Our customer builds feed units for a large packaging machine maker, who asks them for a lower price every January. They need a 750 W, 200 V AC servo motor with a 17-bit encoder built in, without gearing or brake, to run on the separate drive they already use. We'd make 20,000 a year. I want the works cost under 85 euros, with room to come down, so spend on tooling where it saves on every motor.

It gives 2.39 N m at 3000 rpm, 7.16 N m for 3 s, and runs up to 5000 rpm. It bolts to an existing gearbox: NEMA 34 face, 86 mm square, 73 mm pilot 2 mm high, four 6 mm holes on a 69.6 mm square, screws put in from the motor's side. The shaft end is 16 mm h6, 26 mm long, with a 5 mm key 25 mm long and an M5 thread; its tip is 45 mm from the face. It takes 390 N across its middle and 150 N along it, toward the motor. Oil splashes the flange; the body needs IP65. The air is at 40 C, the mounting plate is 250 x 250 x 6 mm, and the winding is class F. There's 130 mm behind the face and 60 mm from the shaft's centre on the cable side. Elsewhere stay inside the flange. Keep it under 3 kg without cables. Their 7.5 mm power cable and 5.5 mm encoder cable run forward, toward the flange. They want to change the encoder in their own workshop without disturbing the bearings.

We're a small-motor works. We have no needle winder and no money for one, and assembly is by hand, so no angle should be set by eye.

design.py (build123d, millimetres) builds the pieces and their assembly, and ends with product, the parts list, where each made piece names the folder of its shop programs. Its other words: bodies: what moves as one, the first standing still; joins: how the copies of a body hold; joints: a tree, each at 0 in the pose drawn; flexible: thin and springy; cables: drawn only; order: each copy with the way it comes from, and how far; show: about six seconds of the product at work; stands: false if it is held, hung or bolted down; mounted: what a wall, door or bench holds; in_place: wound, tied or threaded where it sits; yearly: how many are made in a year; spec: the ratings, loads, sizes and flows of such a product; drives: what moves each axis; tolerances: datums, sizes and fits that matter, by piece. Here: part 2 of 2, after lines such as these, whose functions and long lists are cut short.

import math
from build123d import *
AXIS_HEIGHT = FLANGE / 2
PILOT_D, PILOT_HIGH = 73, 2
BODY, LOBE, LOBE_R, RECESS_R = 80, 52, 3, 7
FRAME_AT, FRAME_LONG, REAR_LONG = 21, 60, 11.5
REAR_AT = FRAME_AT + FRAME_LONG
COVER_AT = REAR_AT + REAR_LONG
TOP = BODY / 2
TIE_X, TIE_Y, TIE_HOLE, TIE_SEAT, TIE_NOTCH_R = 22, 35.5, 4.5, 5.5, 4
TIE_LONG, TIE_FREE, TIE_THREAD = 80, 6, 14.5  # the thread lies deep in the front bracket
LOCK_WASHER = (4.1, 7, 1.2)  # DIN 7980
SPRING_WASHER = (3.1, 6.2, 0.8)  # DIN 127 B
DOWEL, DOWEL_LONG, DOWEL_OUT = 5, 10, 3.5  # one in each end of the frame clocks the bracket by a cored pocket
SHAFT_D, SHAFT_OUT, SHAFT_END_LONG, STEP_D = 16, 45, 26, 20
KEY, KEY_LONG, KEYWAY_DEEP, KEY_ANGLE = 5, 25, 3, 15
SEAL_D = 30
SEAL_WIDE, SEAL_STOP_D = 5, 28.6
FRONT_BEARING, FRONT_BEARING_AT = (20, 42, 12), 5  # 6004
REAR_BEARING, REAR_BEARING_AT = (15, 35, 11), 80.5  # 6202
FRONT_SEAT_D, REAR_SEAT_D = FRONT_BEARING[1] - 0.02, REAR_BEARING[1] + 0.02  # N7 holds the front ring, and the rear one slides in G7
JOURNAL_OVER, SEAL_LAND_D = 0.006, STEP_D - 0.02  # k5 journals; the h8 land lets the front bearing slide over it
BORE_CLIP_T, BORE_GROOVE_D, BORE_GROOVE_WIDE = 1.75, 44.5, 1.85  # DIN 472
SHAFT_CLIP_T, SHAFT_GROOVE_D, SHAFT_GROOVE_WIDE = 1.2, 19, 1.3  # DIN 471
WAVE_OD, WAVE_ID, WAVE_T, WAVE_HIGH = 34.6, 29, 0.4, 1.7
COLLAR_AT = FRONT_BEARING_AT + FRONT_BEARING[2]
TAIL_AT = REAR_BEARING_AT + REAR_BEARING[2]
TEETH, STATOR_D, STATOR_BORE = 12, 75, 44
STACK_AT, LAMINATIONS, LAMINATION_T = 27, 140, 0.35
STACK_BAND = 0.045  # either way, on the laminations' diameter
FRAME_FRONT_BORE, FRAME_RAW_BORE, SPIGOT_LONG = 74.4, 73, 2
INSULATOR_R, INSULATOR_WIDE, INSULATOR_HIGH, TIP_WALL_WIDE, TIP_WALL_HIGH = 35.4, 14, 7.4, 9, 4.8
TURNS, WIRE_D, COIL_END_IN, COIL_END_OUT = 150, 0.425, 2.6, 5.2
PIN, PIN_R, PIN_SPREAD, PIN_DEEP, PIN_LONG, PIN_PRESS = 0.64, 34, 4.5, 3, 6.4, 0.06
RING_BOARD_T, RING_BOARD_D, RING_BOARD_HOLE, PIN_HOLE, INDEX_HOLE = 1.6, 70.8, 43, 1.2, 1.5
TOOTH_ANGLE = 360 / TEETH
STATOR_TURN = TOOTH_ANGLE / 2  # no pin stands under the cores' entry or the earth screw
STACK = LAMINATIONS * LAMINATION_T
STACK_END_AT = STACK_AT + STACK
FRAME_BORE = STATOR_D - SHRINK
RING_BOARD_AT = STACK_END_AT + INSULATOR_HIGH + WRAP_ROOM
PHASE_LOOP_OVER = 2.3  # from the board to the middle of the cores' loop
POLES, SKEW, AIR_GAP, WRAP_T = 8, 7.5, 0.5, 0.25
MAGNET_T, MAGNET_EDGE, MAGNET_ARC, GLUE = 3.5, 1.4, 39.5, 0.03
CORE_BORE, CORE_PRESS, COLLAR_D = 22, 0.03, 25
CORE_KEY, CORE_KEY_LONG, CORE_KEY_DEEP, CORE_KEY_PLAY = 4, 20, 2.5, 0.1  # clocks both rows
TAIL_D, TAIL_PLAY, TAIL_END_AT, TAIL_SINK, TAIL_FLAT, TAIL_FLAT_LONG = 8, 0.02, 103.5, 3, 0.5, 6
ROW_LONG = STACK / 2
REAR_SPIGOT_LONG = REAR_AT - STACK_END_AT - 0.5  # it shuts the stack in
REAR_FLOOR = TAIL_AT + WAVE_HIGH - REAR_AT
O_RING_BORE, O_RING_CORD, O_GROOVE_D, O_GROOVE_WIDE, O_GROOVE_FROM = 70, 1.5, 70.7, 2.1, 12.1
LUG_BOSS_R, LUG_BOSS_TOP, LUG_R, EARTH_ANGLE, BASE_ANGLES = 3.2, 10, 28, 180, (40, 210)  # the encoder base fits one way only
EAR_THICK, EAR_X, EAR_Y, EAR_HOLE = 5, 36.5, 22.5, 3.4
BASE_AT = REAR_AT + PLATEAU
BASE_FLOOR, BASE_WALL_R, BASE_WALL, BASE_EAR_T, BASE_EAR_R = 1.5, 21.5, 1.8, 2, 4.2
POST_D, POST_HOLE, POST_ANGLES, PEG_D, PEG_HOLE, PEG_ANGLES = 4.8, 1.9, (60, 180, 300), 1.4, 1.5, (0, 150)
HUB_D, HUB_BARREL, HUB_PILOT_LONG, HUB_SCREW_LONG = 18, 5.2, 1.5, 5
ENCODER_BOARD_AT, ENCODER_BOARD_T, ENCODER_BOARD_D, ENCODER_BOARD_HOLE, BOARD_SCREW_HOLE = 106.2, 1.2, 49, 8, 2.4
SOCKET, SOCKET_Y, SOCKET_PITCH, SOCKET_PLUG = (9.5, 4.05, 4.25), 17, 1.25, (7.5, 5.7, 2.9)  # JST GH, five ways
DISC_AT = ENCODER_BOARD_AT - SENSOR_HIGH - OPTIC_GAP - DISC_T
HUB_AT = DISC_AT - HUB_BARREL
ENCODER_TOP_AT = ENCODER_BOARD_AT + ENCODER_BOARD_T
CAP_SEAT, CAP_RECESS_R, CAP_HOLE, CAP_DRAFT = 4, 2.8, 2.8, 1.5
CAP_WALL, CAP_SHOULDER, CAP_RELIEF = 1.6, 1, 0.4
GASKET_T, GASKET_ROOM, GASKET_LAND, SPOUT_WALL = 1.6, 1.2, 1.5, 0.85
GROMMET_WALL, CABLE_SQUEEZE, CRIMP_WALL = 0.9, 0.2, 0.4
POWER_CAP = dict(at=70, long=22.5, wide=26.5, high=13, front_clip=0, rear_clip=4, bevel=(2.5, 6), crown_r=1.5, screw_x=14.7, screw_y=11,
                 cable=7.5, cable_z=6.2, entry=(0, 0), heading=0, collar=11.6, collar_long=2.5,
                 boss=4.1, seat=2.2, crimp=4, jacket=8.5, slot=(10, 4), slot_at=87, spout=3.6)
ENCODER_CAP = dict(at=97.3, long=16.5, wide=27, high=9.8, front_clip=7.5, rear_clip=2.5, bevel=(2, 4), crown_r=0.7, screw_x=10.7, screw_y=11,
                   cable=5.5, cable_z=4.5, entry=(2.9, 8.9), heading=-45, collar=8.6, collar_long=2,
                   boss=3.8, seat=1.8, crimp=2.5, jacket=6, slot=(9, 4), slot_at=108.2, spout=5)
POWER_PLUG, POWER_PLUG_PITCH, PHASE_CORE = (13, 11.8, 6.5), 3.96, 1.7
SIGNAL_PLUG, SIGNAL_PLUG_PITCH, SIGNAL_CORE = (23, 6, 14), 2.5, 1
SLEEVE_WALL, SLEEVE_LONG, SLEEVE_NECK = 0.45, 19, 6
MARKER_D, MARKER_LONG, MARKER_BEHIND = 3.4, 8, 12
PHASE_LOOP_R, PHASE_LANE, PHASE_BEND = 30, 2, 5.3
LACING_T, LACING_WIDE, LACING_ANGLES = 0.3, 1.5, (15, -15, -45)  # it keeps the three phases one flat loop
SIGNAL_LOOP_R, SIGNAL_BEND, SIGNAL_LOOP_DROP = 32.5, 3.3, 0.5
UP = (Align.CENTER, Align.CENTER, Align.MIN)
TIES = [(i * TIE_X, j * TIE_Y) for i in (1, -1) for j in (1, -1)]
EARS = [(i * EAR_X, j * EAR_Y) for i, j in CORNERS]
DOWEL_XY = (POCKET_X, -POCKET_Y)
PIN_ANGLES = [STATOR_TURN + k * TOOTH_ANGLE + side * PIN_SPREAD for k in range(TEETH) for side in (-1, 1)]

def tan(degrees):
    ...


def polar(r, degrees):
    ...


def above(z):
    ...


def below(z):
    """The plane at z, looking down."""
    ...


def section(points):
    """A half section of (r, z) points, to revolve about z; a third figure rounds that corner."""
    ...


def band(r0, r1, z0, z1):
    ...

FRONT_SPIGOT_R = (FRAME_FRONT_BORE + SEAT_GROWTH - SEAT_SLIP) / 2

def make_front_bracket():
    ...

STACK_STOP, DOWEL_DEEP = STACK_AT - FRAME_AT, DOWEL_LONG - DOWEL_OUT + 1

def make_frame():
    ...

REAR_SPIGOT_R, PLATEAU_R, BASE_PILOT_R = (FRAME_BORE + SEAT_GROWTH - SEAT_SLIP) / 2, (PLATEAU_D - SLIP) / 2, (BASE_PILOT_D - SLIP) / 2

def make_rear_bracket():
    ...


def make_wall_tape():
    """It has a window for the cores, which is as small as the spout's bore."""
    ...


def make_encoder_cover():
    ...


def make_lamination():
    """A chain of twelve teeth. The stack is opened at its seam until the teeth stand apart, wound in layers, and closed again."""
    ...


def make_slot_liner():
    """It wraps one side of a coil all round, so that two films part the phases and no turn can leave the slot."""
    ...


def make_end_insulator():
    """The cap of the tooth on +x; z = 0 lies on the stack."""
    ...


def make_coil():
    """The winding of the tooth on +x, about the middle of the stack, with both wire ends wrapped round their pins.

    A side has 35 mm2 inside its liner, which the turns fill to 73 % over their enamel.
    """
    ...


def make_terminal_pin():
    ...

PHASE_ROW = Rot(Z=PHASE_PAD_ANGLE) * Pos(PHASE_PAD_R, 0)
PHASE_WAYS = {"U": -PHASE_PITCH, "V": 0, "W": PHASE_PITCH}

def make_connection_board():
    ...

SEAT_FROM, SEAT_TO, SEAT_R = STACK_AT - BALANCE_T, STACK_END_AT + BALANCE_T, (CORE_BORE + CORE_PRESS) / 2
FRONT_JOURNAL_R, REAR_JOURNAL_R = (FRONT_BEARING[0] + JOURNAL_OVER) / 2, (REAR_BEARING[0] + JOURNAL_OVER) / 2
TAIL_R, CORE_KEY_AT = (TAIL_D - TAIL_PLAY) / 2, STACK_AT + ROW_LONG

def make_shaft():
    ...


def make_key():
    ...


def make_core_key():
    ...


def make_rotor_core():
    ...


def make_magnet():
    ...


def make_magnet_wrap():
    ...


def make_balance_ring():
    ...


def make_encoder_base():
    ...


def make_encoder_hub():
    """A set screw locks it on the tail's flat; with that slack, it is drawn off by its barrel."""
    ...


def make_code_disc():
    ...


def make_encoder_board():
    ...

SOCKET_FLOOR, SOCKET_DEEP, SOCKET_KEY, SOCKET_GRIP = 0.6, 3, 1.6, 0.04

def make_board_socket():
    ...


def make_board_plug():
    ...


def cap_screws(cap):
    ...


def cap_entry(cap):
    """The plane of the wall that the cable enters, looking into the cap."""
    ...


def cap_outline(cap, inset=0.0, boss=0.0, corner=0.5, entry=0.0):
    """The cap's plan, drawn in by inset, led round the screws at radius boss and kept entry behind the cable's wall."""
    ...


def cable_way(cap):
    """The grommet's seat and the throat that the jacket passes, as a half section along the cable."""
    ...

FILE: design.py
def cap_relief(cap):
    """Where a cap overhangs the frame it stands clear of it, so that it seats on the milled face alone"""
    with BuildPart() as relief:
        with Locations((REAR_AT - cap["at"] + CAP_RELIEF, 0, CAP_RELIEF)):
            Box(2 * BODY, 2 * BODY, 2 * CAP_RELIEF, align=(Align.MAX, Align.CENTER, Align.MAX))
    return relief.part


def cap_bevel(cap, inset=0.0):
    """What the sloping rear of the crown takes away, seen from the side."""
    (run, fall), end, top = cap["bevel"], cap["long"] - inset, cap["high"]
    with BuildSketch(Plane.XZ) as bevel:
        Polygon((end + run / 2, top - 1.5 * fall), (end + run / 2, top + fall), (end - 2 * run, top + fall), align=None)
    return bevel.sketch


def cap_room(cap, wall=CAP_WALL):
    spare = CAP_WALL - wall
    with BuildPart() as room:
        extrude(cap_outline(cap, wall, cap["boss"] - spare, 0.5, cap["seat"] + CAP_SHOULDER - spare), cap["high"] - wall, taper=CAP_DRAFT)
        extrude(cap_bevel(cap, wall), cap["wide"], both=True, mode=Mode.SUBTRACT)
    return room.part


def cable_cap(cap):
    with BuildPart() as shell:
        extrude(cap_outline(cap, corner=cap["crown_r"] + 0.5), cap["high"], taper=CAP_DRAFT)
        extrude(cap_bevel(cap), cap["wide"], both=True, mode=Mode.SUBTRACT)
        fillet(shell.faces().sort_by(Axis.Z)[-1].edges(), cap["crown_r"])
        with BuildSketch(below(cap["high"])):
            for x, y in cap_screws(cap):
                SlotCenterPoint((x, y + math.copysign(3, y)), (x, y), 2 * (CAP_RECESS_R + (cap["high"] - CAP_SEAT) * tan(1)))
        extrude(amount=cap["high"] - CAP_SEAT, taper=1, mode=Mode.SUBTRACT)
        add(cap_room(cap), mode=Mode.SUBTRACT)  # for the cores and the resin
        if cap["at"] < REAR_AT:
            add(cap_relief(cap), mode=Mode.SUBTRACT)
        with Locations(*cap_screws(cap)):
            Cone(CAP_HOLE / 2 + 0.05, CAP_HOLE / 2, CAP_SEAT, align=UP, mode=Mode.SUBTRACT)
        way, entry = cable_way(cap), cap_entry(cap)
        revolve(entry * section([(0, way[0][1]), *way, (0, way[-1][1])]), Axis(entry.origin, entry.z_dir), mode=Mode.SUBTRACT)
    return shell.part


def spout_bore(cap):
    return [size - 0.1 - 2 * SPOUT_WALL for size in cap["slot"]]


def cap_gasket(cap):
    """A rubber ring round the casting's slot, with a spout that lines it. The resin's face squeezes all its width by a quarter."""
    with BuildPart() as gasket:
        with BuildSketch():
            SlotOverall(*(size + 2 * GASKET_LAND for size in cap["slot"]), rotation=90)
        extrude(amount=GASKET_T)
        with BuildSketch():
            SlotOverall(*(size - 0.1 for size in cap["slot"]), rotation=90)
        extrude(amount=-cap["spout"])
        with BuildSketch():
            SlotOverall(*spout_bore(cap), rotation=90)
        extrude(amount=cap["spout"], both=True, mode=Mode.SUBTRACT)
    return gasket.part


def crimp_section(cap):
    """The ring that is crimped on the jacket behind the cap's wall; it is wider than the throat."""
    bore, start = (cap["cable"] - CABLE_SQUEEZE) / 2, cap["seat"] + CAP_SHOULDER + 0.3
    return band(bore, bore + CRIMP_WALL, start, start + cap["crimp"])


def make_crimp_ring(cap):
    with BuildPart() as ring:
        revolve(crimp_section(cap), Axis.Z)
    return ring.part


def grommet(cap):
    bore = (cap["cable"] - CABLE_SQUEEZE) / 2
    stem = bore + GROMMET_WALL - GLUE
    with BuildPart() as bush:
        revolve(section([(bore, -cap["collar_long"]), (bore + GROMMET_WALL, -cap["collar_long"]), (cap["collar"] / 2, -0.5), (cap["collar"] / 2, 0),
                         (stem, 0), (stem, cap["seat"] - 0.3), (stem - 0.2, cap["seat"]), (bore, cap["seat"])]), Axis.Z)
    return bush.part


def make_power_cap():
    return cable_cap(POWER_CAP)


def make_encoder_cap():
    return cable_cap(ENCODER_CAP)


def make_power_gasket():
    return cap_gasket(POWER_CAP)


def make_encoder_gasket():
    return cap_gasket(ENCODER_CAP)


def make_power_grommet():
    return grommet(POWER_CAP)


def make_encoder_grommet():
    return grommet(ENCODER_CAP)


# ---------------------------------------------------------------- standard parts

def ball_track(bore, outside, wide, play=0.0):
    """The ring that the balls sweep."""
    with BuildSketch(Plane.XZ) as track:
        with Locations(((bore + outside) / 4 - 0.03 * (outside - bore), wide / 2)):
            Circle(0.125 * (outside - bore) + play)
    return track.sketch


def make_inner_ring(bore, outside, wide):
    with BuildPart() as ring:
        revolve(band(bore / 2, bore / 2 + 0.16 * (outside - bore), 0, wide), Axis.Z)
        chamfer(ring.edges().filter_by(GeomType.CIRCLE).group_by(SortBy.RADIUS)[0], 0.6)
        revolve(ball_track(bore, outside, wide, 0.02), Axis.Z, mode=Mode.SUBTRACT)
    return ring.part


def make_outer_ring(bore, outside, wide):
    """The outer ring with its balls and seals."""
    inner, race, r = bore / 2 + 0.16 * (outside - bore) + 0.05, outside / 2 - 0.14 * (outside - bore), outside / 2
    with BuildPart() as ring:
        revolve(section([(inner, 0.3), (race, 0.3), (race, 0), (r - 0.6, 0), (r, 0.6), (r, wide - 0.6), (r - 0.6, wide), (race, wide),
                         (race, wide - 0.3), (inner, wide - 0.3)]), Axis.Z)
        revolve(ball_track(bore, outside, wide), Axis.Z)
    return ring.part


def make_oil_seal():
    """Its closed side lies on z = 0; the lip and its garter spring face the oil."""
    r, h, w = SEAL_LAND_D / 2, (SEAL_D - SEAL_LAND_D) / 2, SEAL_WIDE
    ring = [(0.93, 0), (1, 0.1), (1, 0.9), (0.93, 1), (0.76, 1), (0.72, 0.95), (0.72, 0.28)]
    lip = [(0.3, 0.28), (0.25, 0.42), (0.3, 0.56), (0.3, 0.76), (0.36, 0.8), (0.36, 0.88), (0.3, 0.95), (0.23, 0.95), (0, 0.72), (0.205, 0.28), (0.22, 0)]
    with BuildPart() as seal:
        with BuildSketch(Plane.XZ):
            with BuildLine():
                Polyline(*[(r + a * h, b * w) for a, b in ring], *[(r + a * w, b * w) for a, b in lip], close=True)
            make_face()
            with Locations((r + 0.34 * w, 0.66 * w)):
                Circle(0.07 * w)
        revolve(axis=Axis.Z)
    return seal.part


def make_bore_circlip(lug=5.9, wide=4.1, hole=2.5, gap=7.1):
    outer = BORE_GROOVE_D / 2
    reach, across = outer - lug + hole, gap / 2 + hole
    turn = math.asin(across / reach)
    with BuildPart() as ring:
        with BuildSketch() as flat:
            Circle(outer + wide)
            with Locations((0, -0.2 * wide)):
                Circle(outer - 0.8 * wide, mode=Mode.SUBTRACT)
            with Locations(Rot(Z=math.degrees(turn)) * Pos(-gap / 4, -outer)):
                Rectangle(2 * hole + gap / 2, 2 * lug)
            mirror(about=Plane.YZ)
            Circle(outer, mode=Mode.INTERSECT)
            Rectangle(gap, 2 * outer, align=(Align.CENTER, Align.MAX), mode=Mode.SUBTRACT)
            fillet(flat.vertices(), 0.2 * wide)
            with Locations(*[(side * across, -reach * math.cos(turn)) for side in (-1, 1)]):
                Circle(hole / 2, mode=Mode.SUBTRACT)
        extrude(amount=BORE_CLIP_T)
    return ring.part


def make_shaft_circlip(lug=4, wide=2.6, hole=2, gap=3.6):
    inner, across = SHAFT_GROOVE_D / 2, gap / 2 + lug / 2
    with BuildPart() as ring:
        with BuildSketch() as flat:
            with Locations((0, 0.2 * wide)):
                Circle(inner + 0.8 * wide)
            with Locations((-across, -0.6 * inner), (across, -0.6 * inner)):
                Rectangle(lug, inner + lug, align=(Align.CENTER, Align.MAX))
            Circle(inner + lug, mode=Mode.INTERSECT)
            Circle(inner, mode=Mode.SUBTRACT)
            Rectangle(gap, inner + 2 * lug, align=(Align.CENTER, Align.MAX), mode=Mode.SUBTRACT)
            fillet(flat.vertices(), 0.15 * wide)
            down = math.sqrt((inner + lug - hole) ** 2 - across ** 2)
            with Locations((-across, -down), (across, -down)):
                Circle(hole / 2, mode=Mode.SUBTRACT)
        extrude(amount=SHAFT_CLIP_T)
    return ring.part


def make_wave_washer():
    wave = (WAVE_HIGH - WAVE_T) / 2
    rims = [Edge.make_spline([(*polar(d / 2, a), wave + wave * math.cos(math.radians(3 * a))) for a in range(0, 360, 10)], periodic=True)
            for d in (WAVE_ID, WAVE_OD)]
    with BuildPart() as washer:
        extrude(Face.make_surface_from_curves(*rims), amount=WAVE_T, dir=(0, 0, 1))
    return washer.part


def make_lock_washer(bore, outside, thick):
    """Pressed flat."""
    with BuildPart() as washer:
        revolve(band(bore / 2, outside / 2, 0, thick), Axis.Z)
        with Locations(Location((outside / 2, 0, thick / 2), (30, 0, 0))):
            Box(outside, 0.25, 4 * thick, mode=Mode.SUBTRACT)
    return washer.part


WASHER_T = 0.5


def make_washer():
    with BuildPart() as washer:
        revolve(band(3.2 / 2, 7 / 2, 0, WASHER_T), Axis.Z)
    return washer.part


def make_o_ring():
    with BuildPart() as ring:
        Torus((O_RING_BORE + O_RING_CORD) / 2, O_RING_CORD / 2)
    return ring.part


def make_cap_screw(d, long, head, key, knurl):
    with BuildPart() as screw:
        revolve(section([(0, -long), (0.38 * d, -long), (d / 2, 0.12 * d - long), (d / 2, 0), (head / 2, 0), (head / 2, 0.9 * d),
                         (head / 2 - 0.1 * d, d), (0, d)]), Axis.Z)
        with BuildSketch(below(d)):
            RegularPolygon(key / 2, 6, major_radius=False)
        extrude(amount=0.55 * d, mode=Mode.SUBTRACT)
        with BuildSketch(below(d)):
            Circle(head)
            Polygon(*[polar(head / 2 - 0.02 - 0.07 * (k % 2), 180 * k / knurl) for k in range(2 * knurl)], align=None, mode=Mode.SUBTRACT)
        extrude(amount=0.75 * d, mode=Mode.SUBTRACT)
    return screw.part


def make_set_screw(d, long, key):
    with BuildPart() as screw:
        revolve(section([(0, -long), (0.38 * d, -long), (d / 2, 0.12 * d - long), (d / 2, 0), (0, 0)]), Axis.Z)
        with BuildSketch():
            RegularPolygon(key / 2, 6, major_radius=False)
        extrude(amount=-0.65 * d, mode=Mode.SUBTRACT)
    return screw.part


def make_dowel():
    with BuildPart() as dowel:
        Cylinder(DOWEL / 2, DOWEL_LONG, align=UP)
        chamfer(dowel.edges().filter_by(GeomType.CIRCLE), DOWEL / 10)
    return dowel.part


def make_pan_screw(d, long, head, high):
    with BuildPart() as screw:
        with BuildSketch(Plane.XZ):
            with BuildLine():
                Polyline((0, high), (0, -long), (0.38 * d, -long), (d / 2, 0.12 * d - long), (d / 2, 0), (head / 2, 0), (head / 2, 0.4 * high))
                TangentArc((head / 2, 0.4 * high), (head / 2 - 0.6 * high, high), tangent=(0, 1))
                Line((head / 2 - 0.6 * high, high), (0, high))
            make_face()
        revolve(axis=Axis.Z)
        for plane in (Plane.XZ, Plane.YZ):  # cross recess
            with BuildSketch(plane):
                Polygon((-0.1 * head, 0.3 * high), (0.1 * head, 0.3 * high), (0.3 * head, high), (-0.3 * head, high), align=None)
            extrude(amount=0.07 * head, both=True, mode=Mode.SUBTRACT)
    return screw.part


LUG_T, LUG_BARREL_D, LUG_LONG = 0.75, 3.3, 9


def make_earth_lug():
    with BuildPart() as lug:
        with BuildSketch():
            Circle(5.7 / 2)
            Rectangle(4.8, 2.8, align=(Align.MIN, Align.CENTER))
            Circle(3.2 / 2, mode=Mode.SUBTRACT)
        extrude(amount=LUG_T)
        with BuildSketch(Plane.YZ.offset(LUG_LONG)):
            with Locations((0, LUG_BARREL_D / 2)):
                Circle(LUG_BARREL_D / 2)
                Circle(LUG_BARREL_D / 2 - LUG_T, mode=Mode.SUBTRACT)
        extrude(amount=-4.8)
    return lug.part


def make_power_plug():
    """The cores enter at x = 0; it lies on z = 0, with its latch on top."""
    long, wide, high = POWER_PLUG
    with BuildPart() as plug:
        Box(long, wide, high, align=(Align.MIN, Align.CENTER, Align.MIN))
        with BuildSketch(Plane.XZ):
            Polygon((4, high), (6, high), (6, high + 1.6), (long + 2, high + 1.6), (long + 2, high + 0.6), (long + 3.5, high + 1.6), (long + 3.5, high + 2.8),
                    (0, high + 3.4), (0, high + 2.2), (4, high + 1.8), align=None)
        extrude(amount=2.5, both=True)
        for x, deep, size in ((0, 5, (3, 4.5)), (long, -5, (1.6, 1.6))):
            with BuildSketch(Plane.YZ.offset(x)):
                with Locations((0, high / 2)):
                    with GridLocations(POWER_PLUG_PITCH, 0, 3, 1):
                        Rectangle(*size)
            extrude(amount=deep, mode=Mode.SUBTRACT)
    return plug.part


def make_signal_plug():
    """The cores enter at x = 0; it stands on its edge on z = 0, with a latch arm at one side and a forked shroud."""
    long, wide, high = SIGNAL_PLUG
    start = (Align.MIN, Align.CENTER, Align.MIN)
    with BuildPart() as plug:
        Box(long, wide, high, align=start)
        Box(1.2, wide + 1.6, high, align=start)
        with Locations((long - 9, 0, 0)):
            Box(9, wide + 1.4, high, align=start)
        with Locations((long - 8, 0, 1)):
            Box(8, wide - 0.8, high - 2, align=start, mode=Mode.SUBTRACT)
        with Locations((long - 3, 0, 0)):
            Box(3, wide - 1.6, high, align=start, mode=Mode.SUBTRACT)
        with BuildSketch(above(high / 2)):
            edge = wide / 2
            Polygon((9, edge), (11, edge), (11, edge + 1.6), (17, edge + 1.6), (17, edge + 2.8), (4, edge + 2.8), (4, edge + 1.6), (9, edge + 1.6), align=None)
        extrude(amount=3, both=True)
        with BuildSketch(Plane.YZ):
            with Locations((0, high / 2)):
                with GridLocations(0, SIGNAL_PLUG_PITCH, 1, 5):
                    Rectangle(3, 1.8)
        extrude(amount=5, mode=Mode.SUBTRACT)
    return plug.part


def make_wire_marker(core):
    with BuildPart() as marker:
        revolve(band(core / 2, MARKER_D / 2, 0, MARKER_LONG), Axis.Z)
    return marker.part


def make_lacing():
    with BuildPart() as lacing:
        with BuildSketch(Plane.XZ):
            SlotCenterToCenter(2 * PHASE_LANE, PHASE_CORE + 2 * LACING_T)
            SlotCenterToCenter(2 * PHASE_LANE, PHASE_CORE, mode=Mode.SUBTRACT)
        extrude(amount=LACING_WIDE / 2, both=True)
    return lacing.part


def make_end_sleeve(cable, cores):
    """Heat-shrink tube: on the jacket below z = 0, shrunk onto the cores above."""
    r, neck = cable / 2, cores / 2
    with BuildPart() as sleeve:
        revolve(section([(r, -SLEEVE_LONG), (r + SLEEVE_WALL, -SLEEVE_LONG), (r + SLEEVE_WALL, 0.3), (neck + SLEEVE_WALL, 2.3), (neck + SLEEVE_WALL, SLEEVE_NECK),
                         (neck, SLEEVE_NECK), (neck, 2), (r, 0)]), Axis.Z)
    return sleeve.part


# ---------------------------------------------------------------- places

MOTOR = Location(Plane((0, 0, AXIS_HEIGHT), x_dir=(0, 1, 0), z_dir=(1, 0, 0)))
FLIP = Rot(X=180)


def at(station, turn=0.0, xy=(0, 0)):
    """The place at a station of the motor's axis, z pointing to the rear."""
    return MOTOR * Pos(*xy, station) * Rot(Z=turn)


def in_encoder(station, xy=(0, 0)):
    """The encoder stands with its socket downward, away from the cable's entry."""
    return at(station, 180) * Pos(*xy)


def on_top(cap):
    return Pos(cap["at"], 0, AXIS_HEIGHT + TOP)


def over_slot(cap):
    return Pos(cap["slot_at"], 0, AXIS_HEIGHT + TOP)


def point(place, *xyz):
    return [round(v, 2) for v in (place * Pos(*xyz)).position]


def way(place, *xyz):
    return [round(v, 3) for v in (place * Pos(*xyz)).position - place.position]


SOCKET_PLACE = in_encoder(ENCODER_TOP_AT, (0, SOCKET_Y + SOCKET[1]))
BOARD_PLUG_PLACE = SOCKET_PLACE * Pos(0, -SOCKET_DEEP, SOCKET_FLOOR)
PHASE_LOOP_AT = RING_BOARD_AT + RING_BOARD_T + PHASE_LOOP_OVER
HUB_SCREW_PLACE = at(HUB_AT + HUB_BARREL / 2, KEY_ANGLE) * Pos(TAIL_D / 2 - TAIL_FLAT + HUB_SCREW_LONG, 0) * Rot(Y=90)
EARTH_PLACE = at(REAR_AT + LUG_BOSS_TOP, 80, polar(LUG_R, EARTH_ANGLE)) * FLIP
POWER_ENTRY = on_top(POWER_CAP) * Location(cap_entry(POWER_CAP))
SIGNAL_ENTRY = on_top(ENCODER_CAP) * Location(cap_entry(ENCODER_CAP))
POWER_END = Location(Plane((-36, 120, 16.5), z_dir=(-10, 17, -8)))
SIGNAL_END = Location(Plane((-18.5, 147, 9), z_dir=(-3, 21, -5)))
POWER_PLUG_TIP = 18
POWER_PLUG_PLACE = Pos(-67, 141, POWER_PLUG[0] * math.sin(math.radians(POWER_PLUG_TIP))) * Rot(Z=158) * Rot(Y=POWER_PLUG_TIP)
SIGNAL_PLUG_PLACE = Pos(-40, 178, 0) * Rot(Z=134)
POWER_CONTACTS = [POWER_PLUG_PLACE * Pos(0, (k - 1) * POWER_PLUG_PITCH, POWER_PLUG[2] / 2) for k in range(3)]
SIGNAL_CONTACTS = [SIGNAL_PLUG_PLACE * Pos(0, 0, SIGNAL_PLUG[2] / 2 + (2 - k) * SIGNAL_PLUG_PITCH) for k in range(5)]
MARKER = Pos(-MARKER_BEHIND, 0, 0) * Rot(Y=90)


# ---------------------------------------------------------------- cables

REARWARD, FORWARD, UPWARD, DOWNWARD = (1, 0, 0), (-1, 0, 0), (0, 0, 1), (0, 0, -1)
POWER_LANES = {"W": 1.5, "V": 0.5, "U": -0.5, "earth": -1.5}  # side by side in the spout
EARTH_COLOUR = "#8fb52a plastic"
PHASE_COLOURS = {"U": "red plastic", "V": "white plastic", "W": "black plastic"}
SIGNAL_COLOURS = ("dark grey plastic", "red plastic", "black plastic", "#24436b plastic", "#3d6fa8 plastic")  # screen, 5 V, 0 V, SD-, SD+


def cable(d, finish, stops):
    """A cable through stops: points, or (point, direction) where the direction is fixed, as at both ends."""
    points = [Vector(stop[0] if len(stop) == 2 else stop) for stop in stops]
    through = []
    for k, (stop, p) in enumerate(zip(stops, points)):
        if len(stop) == 2:
            heading = Vector(stop[1])
        else:
            before, after = p - points[k - 1], points[k + 1] - p
            heading = before.normalized() * after.length + after.normalized() * before.length
        through.append(["frame", [round(v, 2) for v in p], [round(v, 3) for v in heading.normalized()]])
    return {"d": d, "finish": finish, "through": through}


def along(place, xyz, direction=(0, 0, 1)):
    return point(place, *xyz), way(place, *direction)


def arc(station, centre, r, start, end, rise=0.0):
    """Stops on an arc that starts at a station and rises toward the rear, 30 degrees apart at most."""
    count, heading = math.ceil(abs(end - start) / 30), (0, r * math.radians(end - start), rise)
    return [along(at(station + rise * k / count, start + (end - start) * k / count, centre), (r, 0, 0), heading) for k in range(count + 1)]


def cap_route(cap, start, across, bend_r):
    """A core's way in its cap: from the jacket's end straight to its lane over the spout, and down."""
    start = Vector(point(Location(cap_entry(cap)), *start, cap["jacket"]))
    corner = Vector(cap["slot_at"] - cap["at"], across, start.Z)
    with BuildLine() as route:
        FilletPolyline(start - (corner - start).normalized() * 0.3, corner, (corner.X, across, -1.5), radius=bend_r)
    return route.wire()


def power_route(lane):
    """The inner two lanes pass over the outer two."""
    spread = 0.55 * PHASE_CORE
    return cap_route(POWER_CAP, (spread if abs(lane) < 1 else -spread, -math.copysign(spread, lane)), lane * PHASE_LANE, PHASE_BEND)


def signal_route(k):
    return cap_route(ENCODER_CAP, polar(SIGNAL_CORE, (18, 90, 306, 162, 234)[k]), (k - 2) * SOCKET_PITCH, SIGNAL_BEND)


def through_cap(cap, route):
    straight, turn, down = route.order_edges()
    return [along(on_top(cap), edge @ t, edge % t) for edge, t in ((straight, 0), (straight, 1), (turn, 0.5), (down, 0))]

def potting(cap, core, routes):
    """Resin, cast in the upturned cap against a plug that stands on its rim and forms the gasket's seat.

    It embeds the jacket's end with its crimp ring, and seals the cores
    """
    entry = cap_entry(cap)
    axis = Axis(entry.origin, entry.z_dir)
    with BuildPart() as resin:
        add(cap_room(cap))
        split(bisect_by=above(GASKET_ROOM))
        revolve(entry * band(0, cap["cable"] / 2, 0, cap["jacket"]), axis, mode=Mode.SUBTRACT)
        revolve(entry * crimp_section(cap), axis, mode=Mode.SUBTRACT)
        for route in routes:
            with BuildSketch(Plane(route @ 0, z_dir=route % 0)):
                Circle(core / 2)
            sweep(path=route, mode=Mode.SUBTRACT)
    return resin.part


def make_power_potting():
    return potting(POWER_CAP, PHASE_CORE, [power_route(lane) for lane in POWER_LANES.values()])


def make_encoder_potting():
    return potting(ENCODER_CAP, SIGNAL_CORE, [signal_route(k) for k in range(len(SIGNAL_COLOURS))])


def into_loop(cap, across, bend_r, loop_r, side=1):
    """From the spout, to one side, onto the circle on which a core runs round the axis."""
    angle = math.degrees(math.acos((across + side * bend_r) / (loop_r + bend_r)))
    return arc(cap["slot_at"], polar(loop_r + bend_r, angle), bend_r, 90 + side * 90, angle + side * 180)


def phase_core(phase, colour):
    """Its insulation ends on the board; the bared strands, which are not drawn, are soldered into the hole."""
    hole = at(RING_BOARD_AT + RING_BOARD_T) * PHASE_ROW * Pos(PHASE_WAYS[phase], 0)
    lane, station = POWER_LANES[phase], POWER_CAP["slot_at"]
    inward = (POWER_LANES["W"] - lane) * PHASE_LANE
    r = PHASE_LOOP_R - inward
    return cable(PHASE_CORE, colour, [*through_cap(POWER_CAP, power_route(lane)), *into_loop(POWER_CAP, lane * PHASE_LANE, PHASE_BEND + inward, r),
                                      along(at((station + PHASE_LOOP_AT) / 2, 45), (r, 0, 0), (0, -1, 0.05)),
                                      *arc(PHASE_LOOP_AT, (0, 0), r, LACING_ANGLES[0], LACING_ANGLES[-1] - 3),  # flat until it has left the last lacing
                                      *[along(hole, (0, PHASE_BEND - y, z), (0, -z, -y)) for y, z in [polar(PHASE_BEND, turn) for turn in (90, 45, 0)]]])


def earth_core():
    lane = POWER_LANES["earth"]
    return cable(PHASE_CORE, EARTH_COLOUR, [*through_cap(POWER_CAP, power_route(lane)), *into_loop(POWER_CAP, lane * PHASE_LANE, PHASE_BEND, PHASE_LOOP_R, -1),
                                            along(at(POWER_CAP["slot_at"], 132), (PHASE_LOOP_R, 0, 0), (-0.1, 1, 0)),
                                            along(EARTH_PLACE, (LUG_LONG, 0, LUG_BARREL_D / 2), (-1, 0, 0))])


def signal_core(k, colour):
    across, inward = (k - 2) * SOCKET_PITCH, (4 - k) * SOCKET_PITCH
    r, last_bend = SIGNAL_LOOP_R - inward, SIGNAL_BEND + k * SOCKET_PITCH
    angle = -math.degrees(math.acos((last_bend - across) / (r - last_bend)))
    drop = k * SIGNAL_LOOP_DROP  # the outer cores lie further forward, under the dome's corner
    level = ENCODER_TOP_AT + SOCKET_FLOOR + SOCKET_PLUG[2] / 2 - drop
    return cable(SIGNAL_CORE, colour, [*through_cap(ENCODER_CAP, signal_route(k)), *into_loop(ENCODER_CAP, across, SIGNAL_BEND + inward, r),
                                       *arc(level, (0, 0), r, 45, angle), *arc(level, polar(r - last_bend, angle), last_bend, angle, -180, drop)[1:-1],
                                       along(BOARD_PLUG_PLACE, (across, SOCKET_PLUG[1] - 1.5, SOCKET_PLUG[2] / 2), (0, -1, 0))])


def tail(d, colour, sleeve, xy, contact):
    """A core from the jacket's end to its contact in the plug."""
    return cable(d, colour, [along(sleeve, (*xy, 0)), along(sleeve, (*xy, SLEEVE_NECK)),
                             *[along(contact, (x, 0, 0), (1, 0, 0)) for x in (-MARKER_BEHIND, MARKER_LONG - MARKER_BEHIND, 4.9)]])


def jacket(cap, entry, via, sleeve):
    return cable(cap["cable"], "black rubber", [*[along(entry, (0, 0, z), (0, 0, -1)) for z in (cap["jacket"], -cap["collar_long"])], *via,
                                                along(sleeve, (0, 0, -SLEEVE_LONG)), along(sleeve, (0, 0, 0))])


# ---------------------------------------------------------------- assembly

if __name__ == "__main__":
    lamination, liner, insulator, coil, pin = make_lamination(), make_slot_liner(), make_end_insulator(), make_coil(), make_terminal_pin()
    core, magnet, balance_ring = make_rotor_core(), make_magnet(), make_balance_ring()
    lock_washer, spring_washer, washer = make_lock_washer(*LOCK_WASHER), make_lock_washer(*SPRING_WASHER), make_washer()
    tie_bolt, pan_screw = make_cap_screw(4, TIE_LONG, 7, 3, knurl=28), make_pan_screw(3, 10, 5.6, 2.4)
    cap_screw, board_screw = make_pan_screw(2.5, 8, 5, 2.1), make_pan_screw(2.2, 6.5, 4.2, 1.8)
    base_screw, dowel, lacing = make_pan_screw(3, 8, 5.6, 2.4), make_dowel(), make_lacing()
    earth_seat, on_washer = EARTH_PLACE * Pos(0, 0, LUG_T), Pos(0, 0, SPRING_WASHER[2])
    base_seats = [at(BASE_AT + BASE_EAR_T + WASHER_T, xy=polar(LUG_R, turn)) for turn in BASE_ANGLES]
    teeth = [STATOR_TURN + k * TOOTH_ANGLE for k in range(TEETH)]
    rows = [(STACK_AT + k * ROW_LONG, KEY_ANGLE + (k - 0.5) * SKEW) for k in range(2)]
    assembly = Compound(children=[
        at(0) * make_front_bracket(),  # Front bracket-1
        at(FRAME_AT) * make_frame(),  # Frame-1
        at(REAR_AT) * make_rear_bracket(),  # Rear bracket-1
        at(REAR_AT) * make_wall_tape(),  # Wall tape-1
        at(COVER_AT) * make_encoder_cover(),  # Encoder cover-1
        *[at(station, xy=DOWEL_XY) * dowel for station in (FRAME_AT - DOWEL_OUT, REAR_AT + DOWEL_OUT - DOWEL_LONG)],  # Dowel
        *[at(REAR_AT + TIE_SEAT, 150, xy) * lock_washer for xy in TIES],  # Lock washer
        *[at(REAR_AT + TIE_SEAT + LOCK_WASHER[2], xy=xy) * tie_bolt for xy in TIES],  # Tie bolt
        *[at(COVER_AT + EAR_THICK, xy=xy) * pan_screw for xy in EARS],  # Cover screw
        at(REAR_AT + O_GROOVE_FROM + O_GROOVE_WIDE / 2) * make_o_ring(),  # Cover O-ring-1
        at(SEAL_WIDE - PILOT_HIGH) * FLIP * make_oil_seal(),  # Oil seal-1
        at(FRONT_BEARING_AT) * make_outer_ring(*FRONT_BEARING),  # Front bearing outer-1
        at(FRONT_BEARING_AT) * make_inner_ring(*FRONT_BEARING),  # Front bearing inner-1
        at(REAR_BEARING_AT) * make_outer_ring(*REAR_BEARING),  # Rear bearing outer-1
        at(REAR_BEARING_AT) * make_inner_ring(*REAR_BEARING),  # Rear bearing inner-1
        at(COLLAR_AT) * make_bore_circlip(),  # Bore circlip-1
        at(FRONT_BEARING_AT - SHAFT_CLIP_T) * make_shaft_circlip(),  # Shaft circlip-1
        at(TAIL_AT) * make_wave_washer(),  # Wave washer-1
        *[at(STACK_AT + k * LAMINATION_T, STATOR_TURN) * lamination for k in range(LAMINATIONS)],  # Lamination
        *[at(STACK_AT + STACK / 2, turn) * side * liner for side in (Pos(), FLIP) for turn in teeth],  # Slot liner
        *[at(station, turn) * side * insulator for station, side in ((STACK_AT, FLIP), (STACK_END_AT, Pos())) for turn in teeth],  # End insulator
        *[at(STACK_AT + STACK / 2, turn) * coil for turn in teeth],  # Coil
        *[at(STACK_END_AT + INSULATOR_HIGH - PIN_DEEP, turn, polar(PIN_R, turn)) * pin for turn in PIN_ANGLES],  # Terminal pin
        at(RING_BOARD_AT) * make_connection_board(),  # Connection board-1
        *[at(PHASE_LOOP_AT, turn) * Pos(PHASE_LOOP_R - PHASE_LANE, 0) * lacing for turn in LACING_ANGLES],  # Lacing
        EARTH_PLACE * make_earth_lug(),  # Earth lug-1
        earth_seat * on_washer * base_screw,  # Earth screw-1
        at(0, KEY_ANGLE) * make_shaft(),  # Shaft-1
        at(-SHAFT_OUT, KEY_ANGLE) * Pos(SHAFT_D / 2 - KEYWAY_DEEP, 0) * make_key(),  # Key-1
        at(CORE_KEY_AT, KEY_ANGLE) * Pos(CORE_BORE / 2 - CORE_KEY_DEEP, 0) * make_core_key(),  # Core key-1
        *[at(CORE_KEY_AT, KEY_ANGLE) * side * core for side in (FLIP, Pos())],  # Rotor core
        *[at(station + GLUE, turn + k * 360 / POLES) * magnet for station, turn in rows for k in range(POLES)],  # Magnet
        at(STACK_AT) * make_magnet_wrap(),  # Magnet wrap-1
        *[at(station, KEY_ANGLE) * balance_ring for station in (SEAT_FROM, STACK_END_AT)],  # Balance ring
        in_encoder(BASE_AT) * make_encoder_base(),  # Encoder base-1
        *[at(BASE_AT + BASE_EAR_T, xy=polar(LUG_R, turn)) * washer for turn in BASE_ANGLES],  # Base washer
        *[seat * on_washer * base_screw for seat in base_seats],  # Base screw
        *[seat * spring_washer for seat in (earth_seat, *base_seats)],  # Spring washer
        at(HUB_AT, KEY_ANGLE) * make_encoder_hub(),  # Encoder hub-1
        at(DISC_AT) * make_code_disc(),  # Code disc-1
        HUB_SCREW_PLACE * make_set_screw(3, HUB_SCREW_LONG, 1.5),  # Hub screw-1
        in_encoder(ENCODER_BOARD_AT) * make_encoder_board(),  # Encoder board-1
        *[in_encoder(ENCODER_TOP_AT, polar(BASE_WALL_R, turn)) * board_screw for turn in POST_ANGLES],  # Board screw
        SOCKET_PLACE * make_board_socket(),  # Board socket-1
        BOARD_PLUG_PLACE * make_board_plug(),  # Board plug-1
        on_top(POWER_CAP) * make_power_cap(),  # Power cap-1
        over_slot(POWER_CAP) * make_power_gasket(),  # Power gasket-1
        POWER_ENTRY * make_power_grommet(),  # Power grommet-1
        POWER_ENTRY * make_crimp_ring(POWER_CAP),  # Power crimp ring-1
        on_top(POWER_CAP) * make_power_potting(),  # Power potting-1
        on_top(ENCODER_CAP) * make_encoder_cap(),  # Encoder cap-1
        over_slot(ENCODER_CAP) * make_encoder_gasket(),  # Encoder gasket-1
        SIGNAL_ENTRY * make_encoder_grommet(),  # Encoder grommet-1
        SIGNAL_ENTRY * make_crimp_ring(ENCODER_CAP),  # Encoder crimp ring-1
        on_top(ENCODER_CAP) * make_encoder_potting(),  # Encoder potting-1
        *[on_top(cap) * Pos(*xy, CAP_SEAT) * Rot(Z=30) * cap_screw for cap in (POWER_CAP, ENCODER_CAP) for xy in cap_screws(cap)],  # Cap screw
        POWER_END * make_end_sleeve(POWER_CAP["cable"], 4.6),  # Power sleeve-1
        SIGNAL_END * make_end_sleeve(ENCODER_CAP["cable"], 3.2),  # Encoder sleeve-1
        POWER_CONTACTS[0] * MARKER * make_wire_marker(PHASE_CORE),  # Power marker-1
        SIGNAL_CONTACTS[4] * MARKER * make_wire_marker(SIGNAL_CORE),  # Encoder marker-1
        POWER_PLUG_PLACE * make_power_plug(),  # Power plug-1
        SIGNAL_PLUG_PLACE * make_signal_plug(),  # Encoder plug-1
    ])


def copies(name, count):
    return [f"{name}-{k + 1}" for k in range(count)]


def put(names, side, travel):
    return {"put": [names] if isinstance(names, str) else names, "from": list(side), "travel": travel}


def made(folder, material, finish):
    return {"folder": folder, "material": material, "finish": finish}


def bought(name, material, finish, grams, **more):
    return {"bought": name, "material": material, "finish": finish, "grams": grams, **more}


def fit(size, r, z):
    """The tolerance of the round face at (r, z)."""
    return {"at": [0, round(r, 3), round(z, 3)], "size": size}


LAMS, MAGNETS, COILS, PINS = copies("Lamination", LAMINATIONS), copies("Magnet", 2 * POLES), copies("Coil", TEETH), copies("Terminal pin", 2 * TEETH)
LINERS, INSULATORS = copies("Slot liner", 2 * TEETH), copies("End insulator", 2 * TEETH)
KEY_SIDE = way(at(0, KEY_ANGLE), 1, 0, 0)

product = {
    "name": "AC servo motor with encoder, 750 W, 200 V",
    "yearly": 20000,
    "pieces": {
        "Front bracket": made("front_bracket", "aluminium A380", "aluminium"),
        "Frame": made("frame", "aluminium 6063-T6", "black paint"),
        "Rear bracket": made("rear_bracket", "aluminium A380", "aluminium"),
        "Encoder cover": made("encoder_cover", "aluminium A380", "aluminium"),
        "Lamination": made("lamination", "electrical steel M270-35A", "dark grey steel"),
        "Slot liner": {**made("slot_liner", "PET", "#eee6cf plastic"), "flexible": True},  # polyester film faced with aramid paper, class F
        "End insulator": made("end_insulator", "PPS-GF40", "black plastic"),
        "Connection board": made("connection_board", "FR4", "green plastic"),
        "Shaft": made("shaft", "steel C45", "bright steel"),
        "Rotor core": made("rotor_core", "sintered steel", "steel"),
        "Balance ring": made("balance_ring", "brass C260", "brass"),
        "Encoder base": made("encoder_base", "PPS-GF40", "black plastic"),
        "Encoder hub": made("encoder_hub", "aluminium 6061-T6", "aluminium"),
        "Encoder board": made("encoder_board", "FR4", "green plastic"),
        "Power cap": made("power_cap", "PBT-GF30 V0", "black plastic"),
        "Encoder cap": made("encoder_cap", "PBT-GF30 V0", "black plastic"),
        "Power gasket": made("power_gasket", "rubber NBR", "black rubber"),
        "Encoder gasket": made("encoder_gasket", "rubber NBR", "black rubber"),
        "Power grommet": made("power_grommet", "rubber NBR", "black rubber"),
        "Encoder grommet": made("encoder_grommet", "rubber NBR", "black rubber"),
        "Coil": bought(f"enamelled copper winding wire {WIRE_D} mm, class F, {TURNS} turns", "copper", "copper", 25),
        "Terminal pin": bought("square terminal pin 0.64 x 6.4, tinned brass", "brass", "tin", 0.02),
        "Magnet": bought("arc magnet NdFeB N42SH 13 x 3.5 x 24.5, nickel plated", "NdFeB", "nickel", 6.7),
        "Magnet wrap": bought("glass-fibre banding tape with epoxy, 0.25 thick", "glass fibre", "#d9cf9a plastic", 3),
        "Wall tape": bought("aramid insulating tape 0.25 x 12, self-adhesive, class H", "aramid paper", "#eee6cf plastic", 0.6),
        "Key": bought("parallel key JIS B 1301 5 x 5 x 25, one end round", "steel C45", "bright steel", 4.8),
        "Core key": bought("parallel key JIS B 1301 4 x 4 x 20, both ends round", "steel C45", "bright steel", 2.4),
        "Dowel": {"bought": "ISO2338 5x10"},
        # both bearings are greased for life, with seals that don't touch (2RZ, C3); balls and seals are drawn with the outer ring
        "Front bearing outer": {"bought": "BEARING 6004"},
        "Front bearing inner": {"bought": "BEARING 6004"},
        "Rear bearing outer": {"bought": "BEARING 6202"},
        "Rear bearing inner": {"bought": "BEARING 6202"},
        "Bore circlip": bought("bore circlip DIN 472 42 x 1.75, groove 44.5 x 1.85", "spring steel", "blackened spring steel", 5.4, flexible=True),
        "Shaft circlip": bought("shaft circlip DIN 471 20 x 1.2, groove 19 x 1.3", "spring steel", "blackened spring steel", 1.3, flexible=True),
        "Wave washer": bought("wave spring washer for bearing 6202, 34.6 x 29 x 0.4, 60 N", "spring steel", "bright steel", 0.9, flexible=True),
        "Oil seal": bought("rotary shaft seal 20 x 30 x 5, type A, fkm", "rubber", "black rubber", 4),
        "Cover O-ring": {"bought": "ORING 70x1.5"},
        "Tie bolt": {"bought": "ISO4762 M4x80", "finish": "nickel"},  # class 10.9, tightened to 1.5 N m
        "Lock washer": bought("spring lock washer M4, DIN 7980, square section, 4.1 x 7 x 1.2", "zinc steel", "nickel", 0.2),
        "Spring washer": bought("spring lock washer M3, DIN 127 B, 3.1 x 6.2 x 0.8", "zinc steel", "zinc steel", 0.11),
        "Cover screw": {"bought": "ISO7045 M3x10", "finish": "nickel"},
        "Cap screw": {"bought": "ISO7045 M2.5x8", "finish": "nickel"},
        "Base screw": {"bought": "ISO7045 M3x8"},
        "Base washer": {"bought": "ISO7089 M3"},
        "Earth screw": {"bought": "ISO7045 M3x8"},
        "Hub screw": {"bought": "ISO4026 M3x5"},
        "Board screw": {"bought": "TAPPING 2.2x6.5"},
        "Earth lug": bought("bare crimp ring terminal M3, 0.5-1.5 mm2", "copper, tinned", "tin", 0.4),
        "Code disc": bought("reflective glass code disc 26 x 11.6 x 1, 256 lines and a code track", "glass", "chrome", 1.1),
        "Lacing": bought("polyester lacing tape 1.5 x 0.3", "polyester", "white plastic", 0.02),
        "Board socket": bought("JST SM05B-GHS-TB socket, 5 ways, 1 A", "nylon", "#eee6cf plastic", 0.2),
        "Board plug": bought("JST GHR-05V-S plug with contacts, 5 ways, 1 A", "nylon", "white plastic", 0.2),
        "Power plug": bought("JST VHR-3N plug with contacts, 3 ways, 250 V 10 A", "nylon", "#efe9cf plastic", 1.6),
        "Encoder plug": bought("JST SMR-05V-B plug with contacts, 5 ways, 3 A", "nylon", "black plastic", 1.8),
        "Power marker": bought("wire marker sleeve 3.4 x 8", "PVC", "white plastic", 0.05),
        "Encoder marker": bought("wire marker sleeve 3.4 x 8, yellow", "PVC", "#d9b23a plastic", 0.05),
        "Power sleeve": bought("heat-shrink sleeve 9.5 x 25", "polyolefin", "black rubber", 0.4),
        "Encoder sleeve": bought("heat-shrink sleeve 6.4 x 25", "polyolefin", "black rubber", 0.3),
        "Power crimp ring": bought("crimp ring for 7.5 mm cable, 4 long, tinned brass", "brass", "tin", 0.3),
        "Encoder crimp ring": bought("crimp ring for 5.5 mm cable, 2.5 long, tinned brass", "brass", "tin", 0.15),
        "Power potting": bought("epoxy potting resin, 155 C, 2.8 ml", "epoxy", "black plastic", 4),
        "Encoder potting": bought("epoxy potting resin, 155 C, 1.1 ml", "epoxy", "black plastic", 1.6),
    },
    "bodies": {
        "frame": ["Front bracket-1"],
        "rotor": ["Shaft-1", "Key-1", "Core key-1", *copies("Rotor core", 2), *MAGNETS, "Magnet wrap-1", *copies("Balance ring", 2), "Front bearing inner-1",
                  "Rear bearing inner-1", "Shaft circlip-1", "Encoder hub-1", "Code disc-1", "Hub screw-1"],
    },
    "joins": [
        *[[a, b, "glue"] for a, b in zip(LAMS, LAMS[1:])],  # bonding varnish on the strip, cured in the stack
        *[[name, "Frame-1", "press"] for name in LAMS],  # a shrink fit: the frame goes on at 180 C
        # impregnating varnish
        *[[name, LAMS[0] if k < TEETH else LAMS[-1], "glue"] for k, name in enumerate(INSULATORS)],
        *[[name, COILS[k % TEETH], "glue"] for names in (INSULATORS, LINERS) for k, name in enumerate(names)],
        *[[name, INSULATORS[TEETH + k // 2], "press"] for k, name in enumerate(PINS)],  # the pins have barbs, which are not drawn
        *[[name, COILS[k // 2], "solder"] for k, name in enumerate(PINS)],
        *[[name, "Connection board-1", "solder"] for name in PINS],
        *[[name, "Frame-1", "press"] for name in copies("Dowel", 2)],
        ["Wall tape-1", "Rear bracket-1", "glue"],
        *[[name, "Shaft-1", "press"] for name in ("Key-1", "Core key-1", "Rotor core-1", "Rotor core-2", "Front bearing inner-1", "Rear bearing inner-1")],
        *[[name, f"Rotor core-{k // POLES + 1}", "glue"] for k, name in enumerate(MAGNETS)],
        *[[f"Balance ring-{k}", f"Rotor core-{k}", "glue"] for k in (1, 2)],
        *[["Magnet wrap-1", name, "glue"] for name in MAGNETS],
        ["Oil seal-1", "Front bracket-1", "press"], ["Front bearing outer-1", "Front bracket-1", "press"],
        ["Code disc-1", "Encoder hub-1", "glue"],  # its track is centred on the hub's bore, within 0.005, before the glue sets
        ["Board socket-1", "Encoder board-1", "solder"],
        # the plug is pushed in and held by its latch, which is not drawn
        ["Board plug-1", "Board socket-1", "press"],
        ["Power grommet-1", "Power cap-1", "glue"], ["Encoder grommet-1", "Encoder cap-1", "glue"],  # black sealant
        ["Power potting-1", "Power cap-1", "glue"], ["Encoder potting-1", "Encoder cap-1", "glue"],
        ["Power crimp ring-1", "Power potting-1", "glue"], ["Encoder crimp ring-1", "Encoder potting-1", "glue"],
        # thread-locking compound, which also seals these through holes
        *[[name, "Rear bracket-1", "glue"] for name in (*copies("Cover screw", 3), "Cap screw-1", "Cap screw-2")],
        *[[name, "Encoder cover-1", "glue"] for name in ("Cap screw-3", "Cap screw-4")],
    ],
    # The fits that hold the stack and centre the rotor in it are drawn at the middle of their bands
    "tolerances": {
        "Lamination": {"features": [fit([-STACK_BAND, STACK_BAND], STATOR_D / 2, LAMINATION_T / 2)]},
        "Frame": {"features": [fit("JS7", FRAME_BORE / 2, FRAME_LONG / 2), fit("JS7", FRAME_FRONT_BORE / 2, STACK_STOP / 2)]},
        "Front bracket": {"features": [fit("js7", FRONT_SPIGOT_R, FRAME_AT + SPIGOT_LONG / 2), fit("JS7", FRONT_SEAT_D / 2, FRONT_BEARING_AT + FRONT_BEARING[2] / 2)]},
        "Rear bracket": {"features": [fit("js7", REAR_SPIGOT_R, -REAR_SPIGOT_LONG / 2), fit("JS7", REAR_SEAT_D / 2, REAR_FLOOR / 2)]},
        "Shaft": {"features": [fit("js5", FRONT_JOURNAL_R, FRONT_BEARING_AT + FRONT_BEARING[2] / 2), fit("js5", REAR_JOURNAL_R, REAR_BEARING_AT + REAR_BEARING[2] / 2)]},
    },
    "joints": [{"name": "shaft", "type": "hinge", "on": "frame", "moves": "rotor", "at": [0, 0, AXIS_HEIGHT], "axis": [1, 0, 0]}],
    # All twelve coils and sixteen magnets drive the shaft; one of each is named
    # 0.53 N m per ampere cold and 0.50 hot: 4.9 A gives the rated torque, and 15.5 A the peak. Rated torque at 5000 rpm takes 180 V at most.
    # A phase has 0.60 ohm cold. The rated load loses 58 W in the copper, 9 in the iron and 7 in seal and bearings:
    # on a 250 x 250 x 6 plate in air of 40 C the housing stays under 95 C, and the winding near 110 C (class F bears 155).
    "drives": [{"joint": "shaft", "by": ["Coil-1", "Magnet-1"], "rated": 2.39, "peak": 7.16, "speed": 30000, "brake": False}],
    # Supply, from the separate drive, which also holds the fuses, the overload trip and the stop circuit (safe torque-off):
    #   three-phase 200 V, 4.9 A rated, 15.5 A for 3 s: power plug, cores U, V, W, connection board, four coils a phase in parallel, star point
    #   protective earth: green-yellow core, ring lug, rear bracket; all four cores are 0.5 mm2, with cross-linked insulation for 125 C
    #   5 V, 0.1 A: encoder plug, red and black cores, board plug, encoder board (sensor, controller with its oscillator, line driver)
    #   position and the sensor's temperature, RS-485: line driver, blue pair, encoder plug; the fifth core is the screen
    "cables": [
        jacket(POWER_CAP, POWER_ENTRY, [((52.4, 5.4, 88.9), (-10, 8, -0.5)), (40.6, 15.3, 88), (30.2, 24.5, 86.8), (20.2, 34.2, 82.3), (12.7, 43.5, 76.9),
                                        (2, 53, 70), (-7.5, 66.5, 57.5), (-17, 87.5, 39.5)], POWER_END),
        jacket(ENCODER_CAP, SIGNAL_ENTRY, [(92.7, 16.5, 87.6), (82.7, 22.5, 86.7), (68.5, 28.9, 83), (53, 34.5, 77.5), (38.5, 41.5, 71.5), (23, 52, 62),
                                           (9.5, 64.5, 51), (-3.4, 86.8, 34.5), (-12, 111, 20)], SIGNAL_END),
        *[phase_core(phase, colour) for phase, colour in PHASE_COLOURS.items()],
        earth_core(),
        *[signal_core(k, colour) for k, colour in enumerate(SIGNAL_COLOURS)],
        *[tail(PHASE_CORE, colour, POWER_END, polar(1.25, -90 * k), POWER_CONTACTS[k]) for k, colour in enumerate(PHASE_COLOURS.values())],
        cable(PHASE_CORE, EARTH_COLOUR, [*[along(POWER_END, (*polar(1.25, 90), z)) for z in (0, SLEEVE_NECK)],
                                         (-54, 129, 10), (-74, 131, 9), ((-89, 120, 8), (-3, -2, 0))]),
        *[tail(SIGNAL_CORE, colour, SIGNAL_END, polar(1, 72 * (1 - k)), SIGNAL_CONTACTS[k]) for k, colour in enumerate(SIGNAL_COLOURS)],
    ],
    "order": [
        # The stack is opened at its hinges for the liners, insulators and coils, and closed when the flaps are folded over; it is drawn closed
        {"group": "wound core", "steps": [
            {"put": LAMS[:1]}, *[put(name, REARWARD, 5) for name in LAMS[1:]],
            put(LINERS[:TEETH], REARWARD, 55), put(LINERS[TEETH:], REARWARD, 55), put(INSULATORS[:TEETH], FORWARD, 10), put(INSULATORS[TEETH:], REARWARD, 10),
            put(PINS, REARWARD, 10), {"put": COILS, "in_place": "wound"}, put("Connection board-1", REARWARD, 10)]},
        {"group": "stator", "steps": [{"put": ["Frame-1"]}, put("Dowel-1", FORWARD, 8), put("Dowel-2", REARWARD, 8), put("@wound core", REARWARD, 65)]},
        {"group": "rotor", "steps": [
            {"put": ["Shaft-1"]}, put("Balance ring-1", REARWARD, 80), put("Core key-1", KEY_SIDE, 8),
            put("Rotor core-1", REARWARD, 80), put(MAGNETS[:POLES], REARWARD, 80),
            put("Rotor core-2", REARWARD, 60), put(MAGNETS[POLES:], REARWARD, 60), put("Balance ring-2", REARWARD, 35),
            {"put": ["Magnet wrap-1"], "in_place": "wound"}, put(["Rear bearing inner-1", "Rear bearing outer-1"], REARWARD, 30)]},
        # Each cable is led through grommet and cap, gets its ring, and is drawn back against the wall before the resin is cast
        {"group": "power cap", "steps": [
            {"put": ["Power cap-1"]}, put("Power grommet-1", way(POWER_ENTRY, 0, 0, -1), 8), put("Power crimp ring-1", DOWNWARD, 12),
            {"put": ["Power potting-1"], "in_place": "poured"}]},
        {"group": "encoder cap", "steps": [
            {"put": ["Encoder cap-1"]}, put("Encoder grommet-1", way(SIGNAL_ENTRY, 0, 0, -1), 8), put("Encoder crimp ring-1", DOWNWARD, 12),
            {"put": ["Encoder potting-1"], "in_place": "poured"}]},
        # Each cap goes onto its casting on the bench: its cores pass the slot, and then get their lug and plug
        {"group": "rear end", "steps": [
            {"put": ["Rear bracket-1"]}, {"put": ["Wall tape-1"], "in_place": "wound"},
            put("Power gasket-1", UPWARD, 8), put("@power cap", UPWARD, 15), put(["Cap screw-1", "Cap screw-2"], UPWARD, 20),
            put("Earth lug-1", FORWARD, 20), put("Spring washer-1", FORWARD, 20), put("Earth screw-1", FORWARD, 25),
            {"put": copies("Lacing", len(LACING_ANGLES)), "in_place": "tied"}, put("Wave washer-1", FORWARD, 20)]},
        {"group": "cover", "steps": [
            {"put": ["Encoder cover-1"]}, put("Encoder gasket-1", UPWARD, 8), put("@encoder cap", UPWARD, 15), put(["Cap screw-3", "Cap screw-4"], UPWARD, 20)]},
        {"group": "disc", "steps": [{"put": ["Encoder hub-1"]}, put("Code disc-1", REARWARD, 8)]},
        {"group": "board", "steps": [{"put": ["Encoder board-1"]}, put("Board socket-1", REARWARD, 8)]},
        {"put": ["Front bracket-1"]},
        put(["Front bearing inner-1", "Front bearing outer-1"], REARWARD, 25), put("Bore circlip-1", REARWARD, 10),
        put("@rotor", REARWARD, 75), put("Shaft circlip-1", FORWARD, 55), put("Oil seal-1", FORWARD, 55),
        # Both joint faces of the frame get liquid flange sealant, which is no piece here
        # The loops let rear end and cover stand 40 mm off while the phases are soldered and the encoder is plugged in
        put("@stator", REARWARD, 90), put("@rear end", REARWARD, 30),

        put(copies("Lock washer", 4), REARWARD, 15), put(copies("Tie bolt", 4), REARWARD, 90),
        put("@disc", REARWARD, 15), put("Hub screw-1", KEY_SIDE, 10),
        put("Encoder base-1", REARWARD, 15), put(copies("Base washer", 2), REARWARD, 10), put(["Spring washer-2", "Spring washer-3"], REARWARD, 10),
        put(copies("Base screw", 2), REARWARD, 20), put("@board", REARWARD, 8), put(copies("Board screw", 3), REARWARD, 15),
        put("Cover O-ring-1", REARWARD, 25), put("Board plug-1", DOWNWARD, 8), put("@cover", REARWARD, 30), put(copies("Cover screw", 3), REARWARD, 35),
        put("Key-1", KEY_SIDE, 8),
        # These are threaded, shrunk and crimped onto the cables when the harnesses are made
        put(["Power sleeve-1", "Encoder sleeve-1", "Power marker-1", "Encoder marker-1", "Power plug-1", "Encoder plug-1"], UPWARD, 30),
    ],
    "show": [{"move": {"shaft": 90}, "seconds": 1}, {"move": {"shaft": -180}, "seconds": 1.5}, {"move": {"shaft": 1080}, "seconds": 2.5, "steady": True},
             {"move": {"shaft": 0}, "seconds": 1.5}],
    "stands": False,
    "mounted": ["Front bracket-1"],
    "spec": {
        "size": [None, None, AXIS_HEIGHT + TOP + POWER_CAP["high"]],
        "grams": 2500,
        "volts": 200, "watts": 750,
        "ip": 65,  # the body; the plugs are open, and are mated in the machine's junction box
        "mates": [["Front bracket-1", "NEMA 34"]],
        "loads": [{"on": "Shaft-1", "newtons": 390, "way": [0, 0, -1], "at": [SHAFT_END_LONG / 2 - SHAFT_OUT, 0, AXIS_HEIGHT]},
                  {"on": "Shaft-1", "newtons": 150, "way": [1, 0, 0], "at": [-SHAFT_OUT, 0, AXIS_HEIGHT]},
                  {"joint": "shaft", "newton_metres": 7.16}],
    },
}
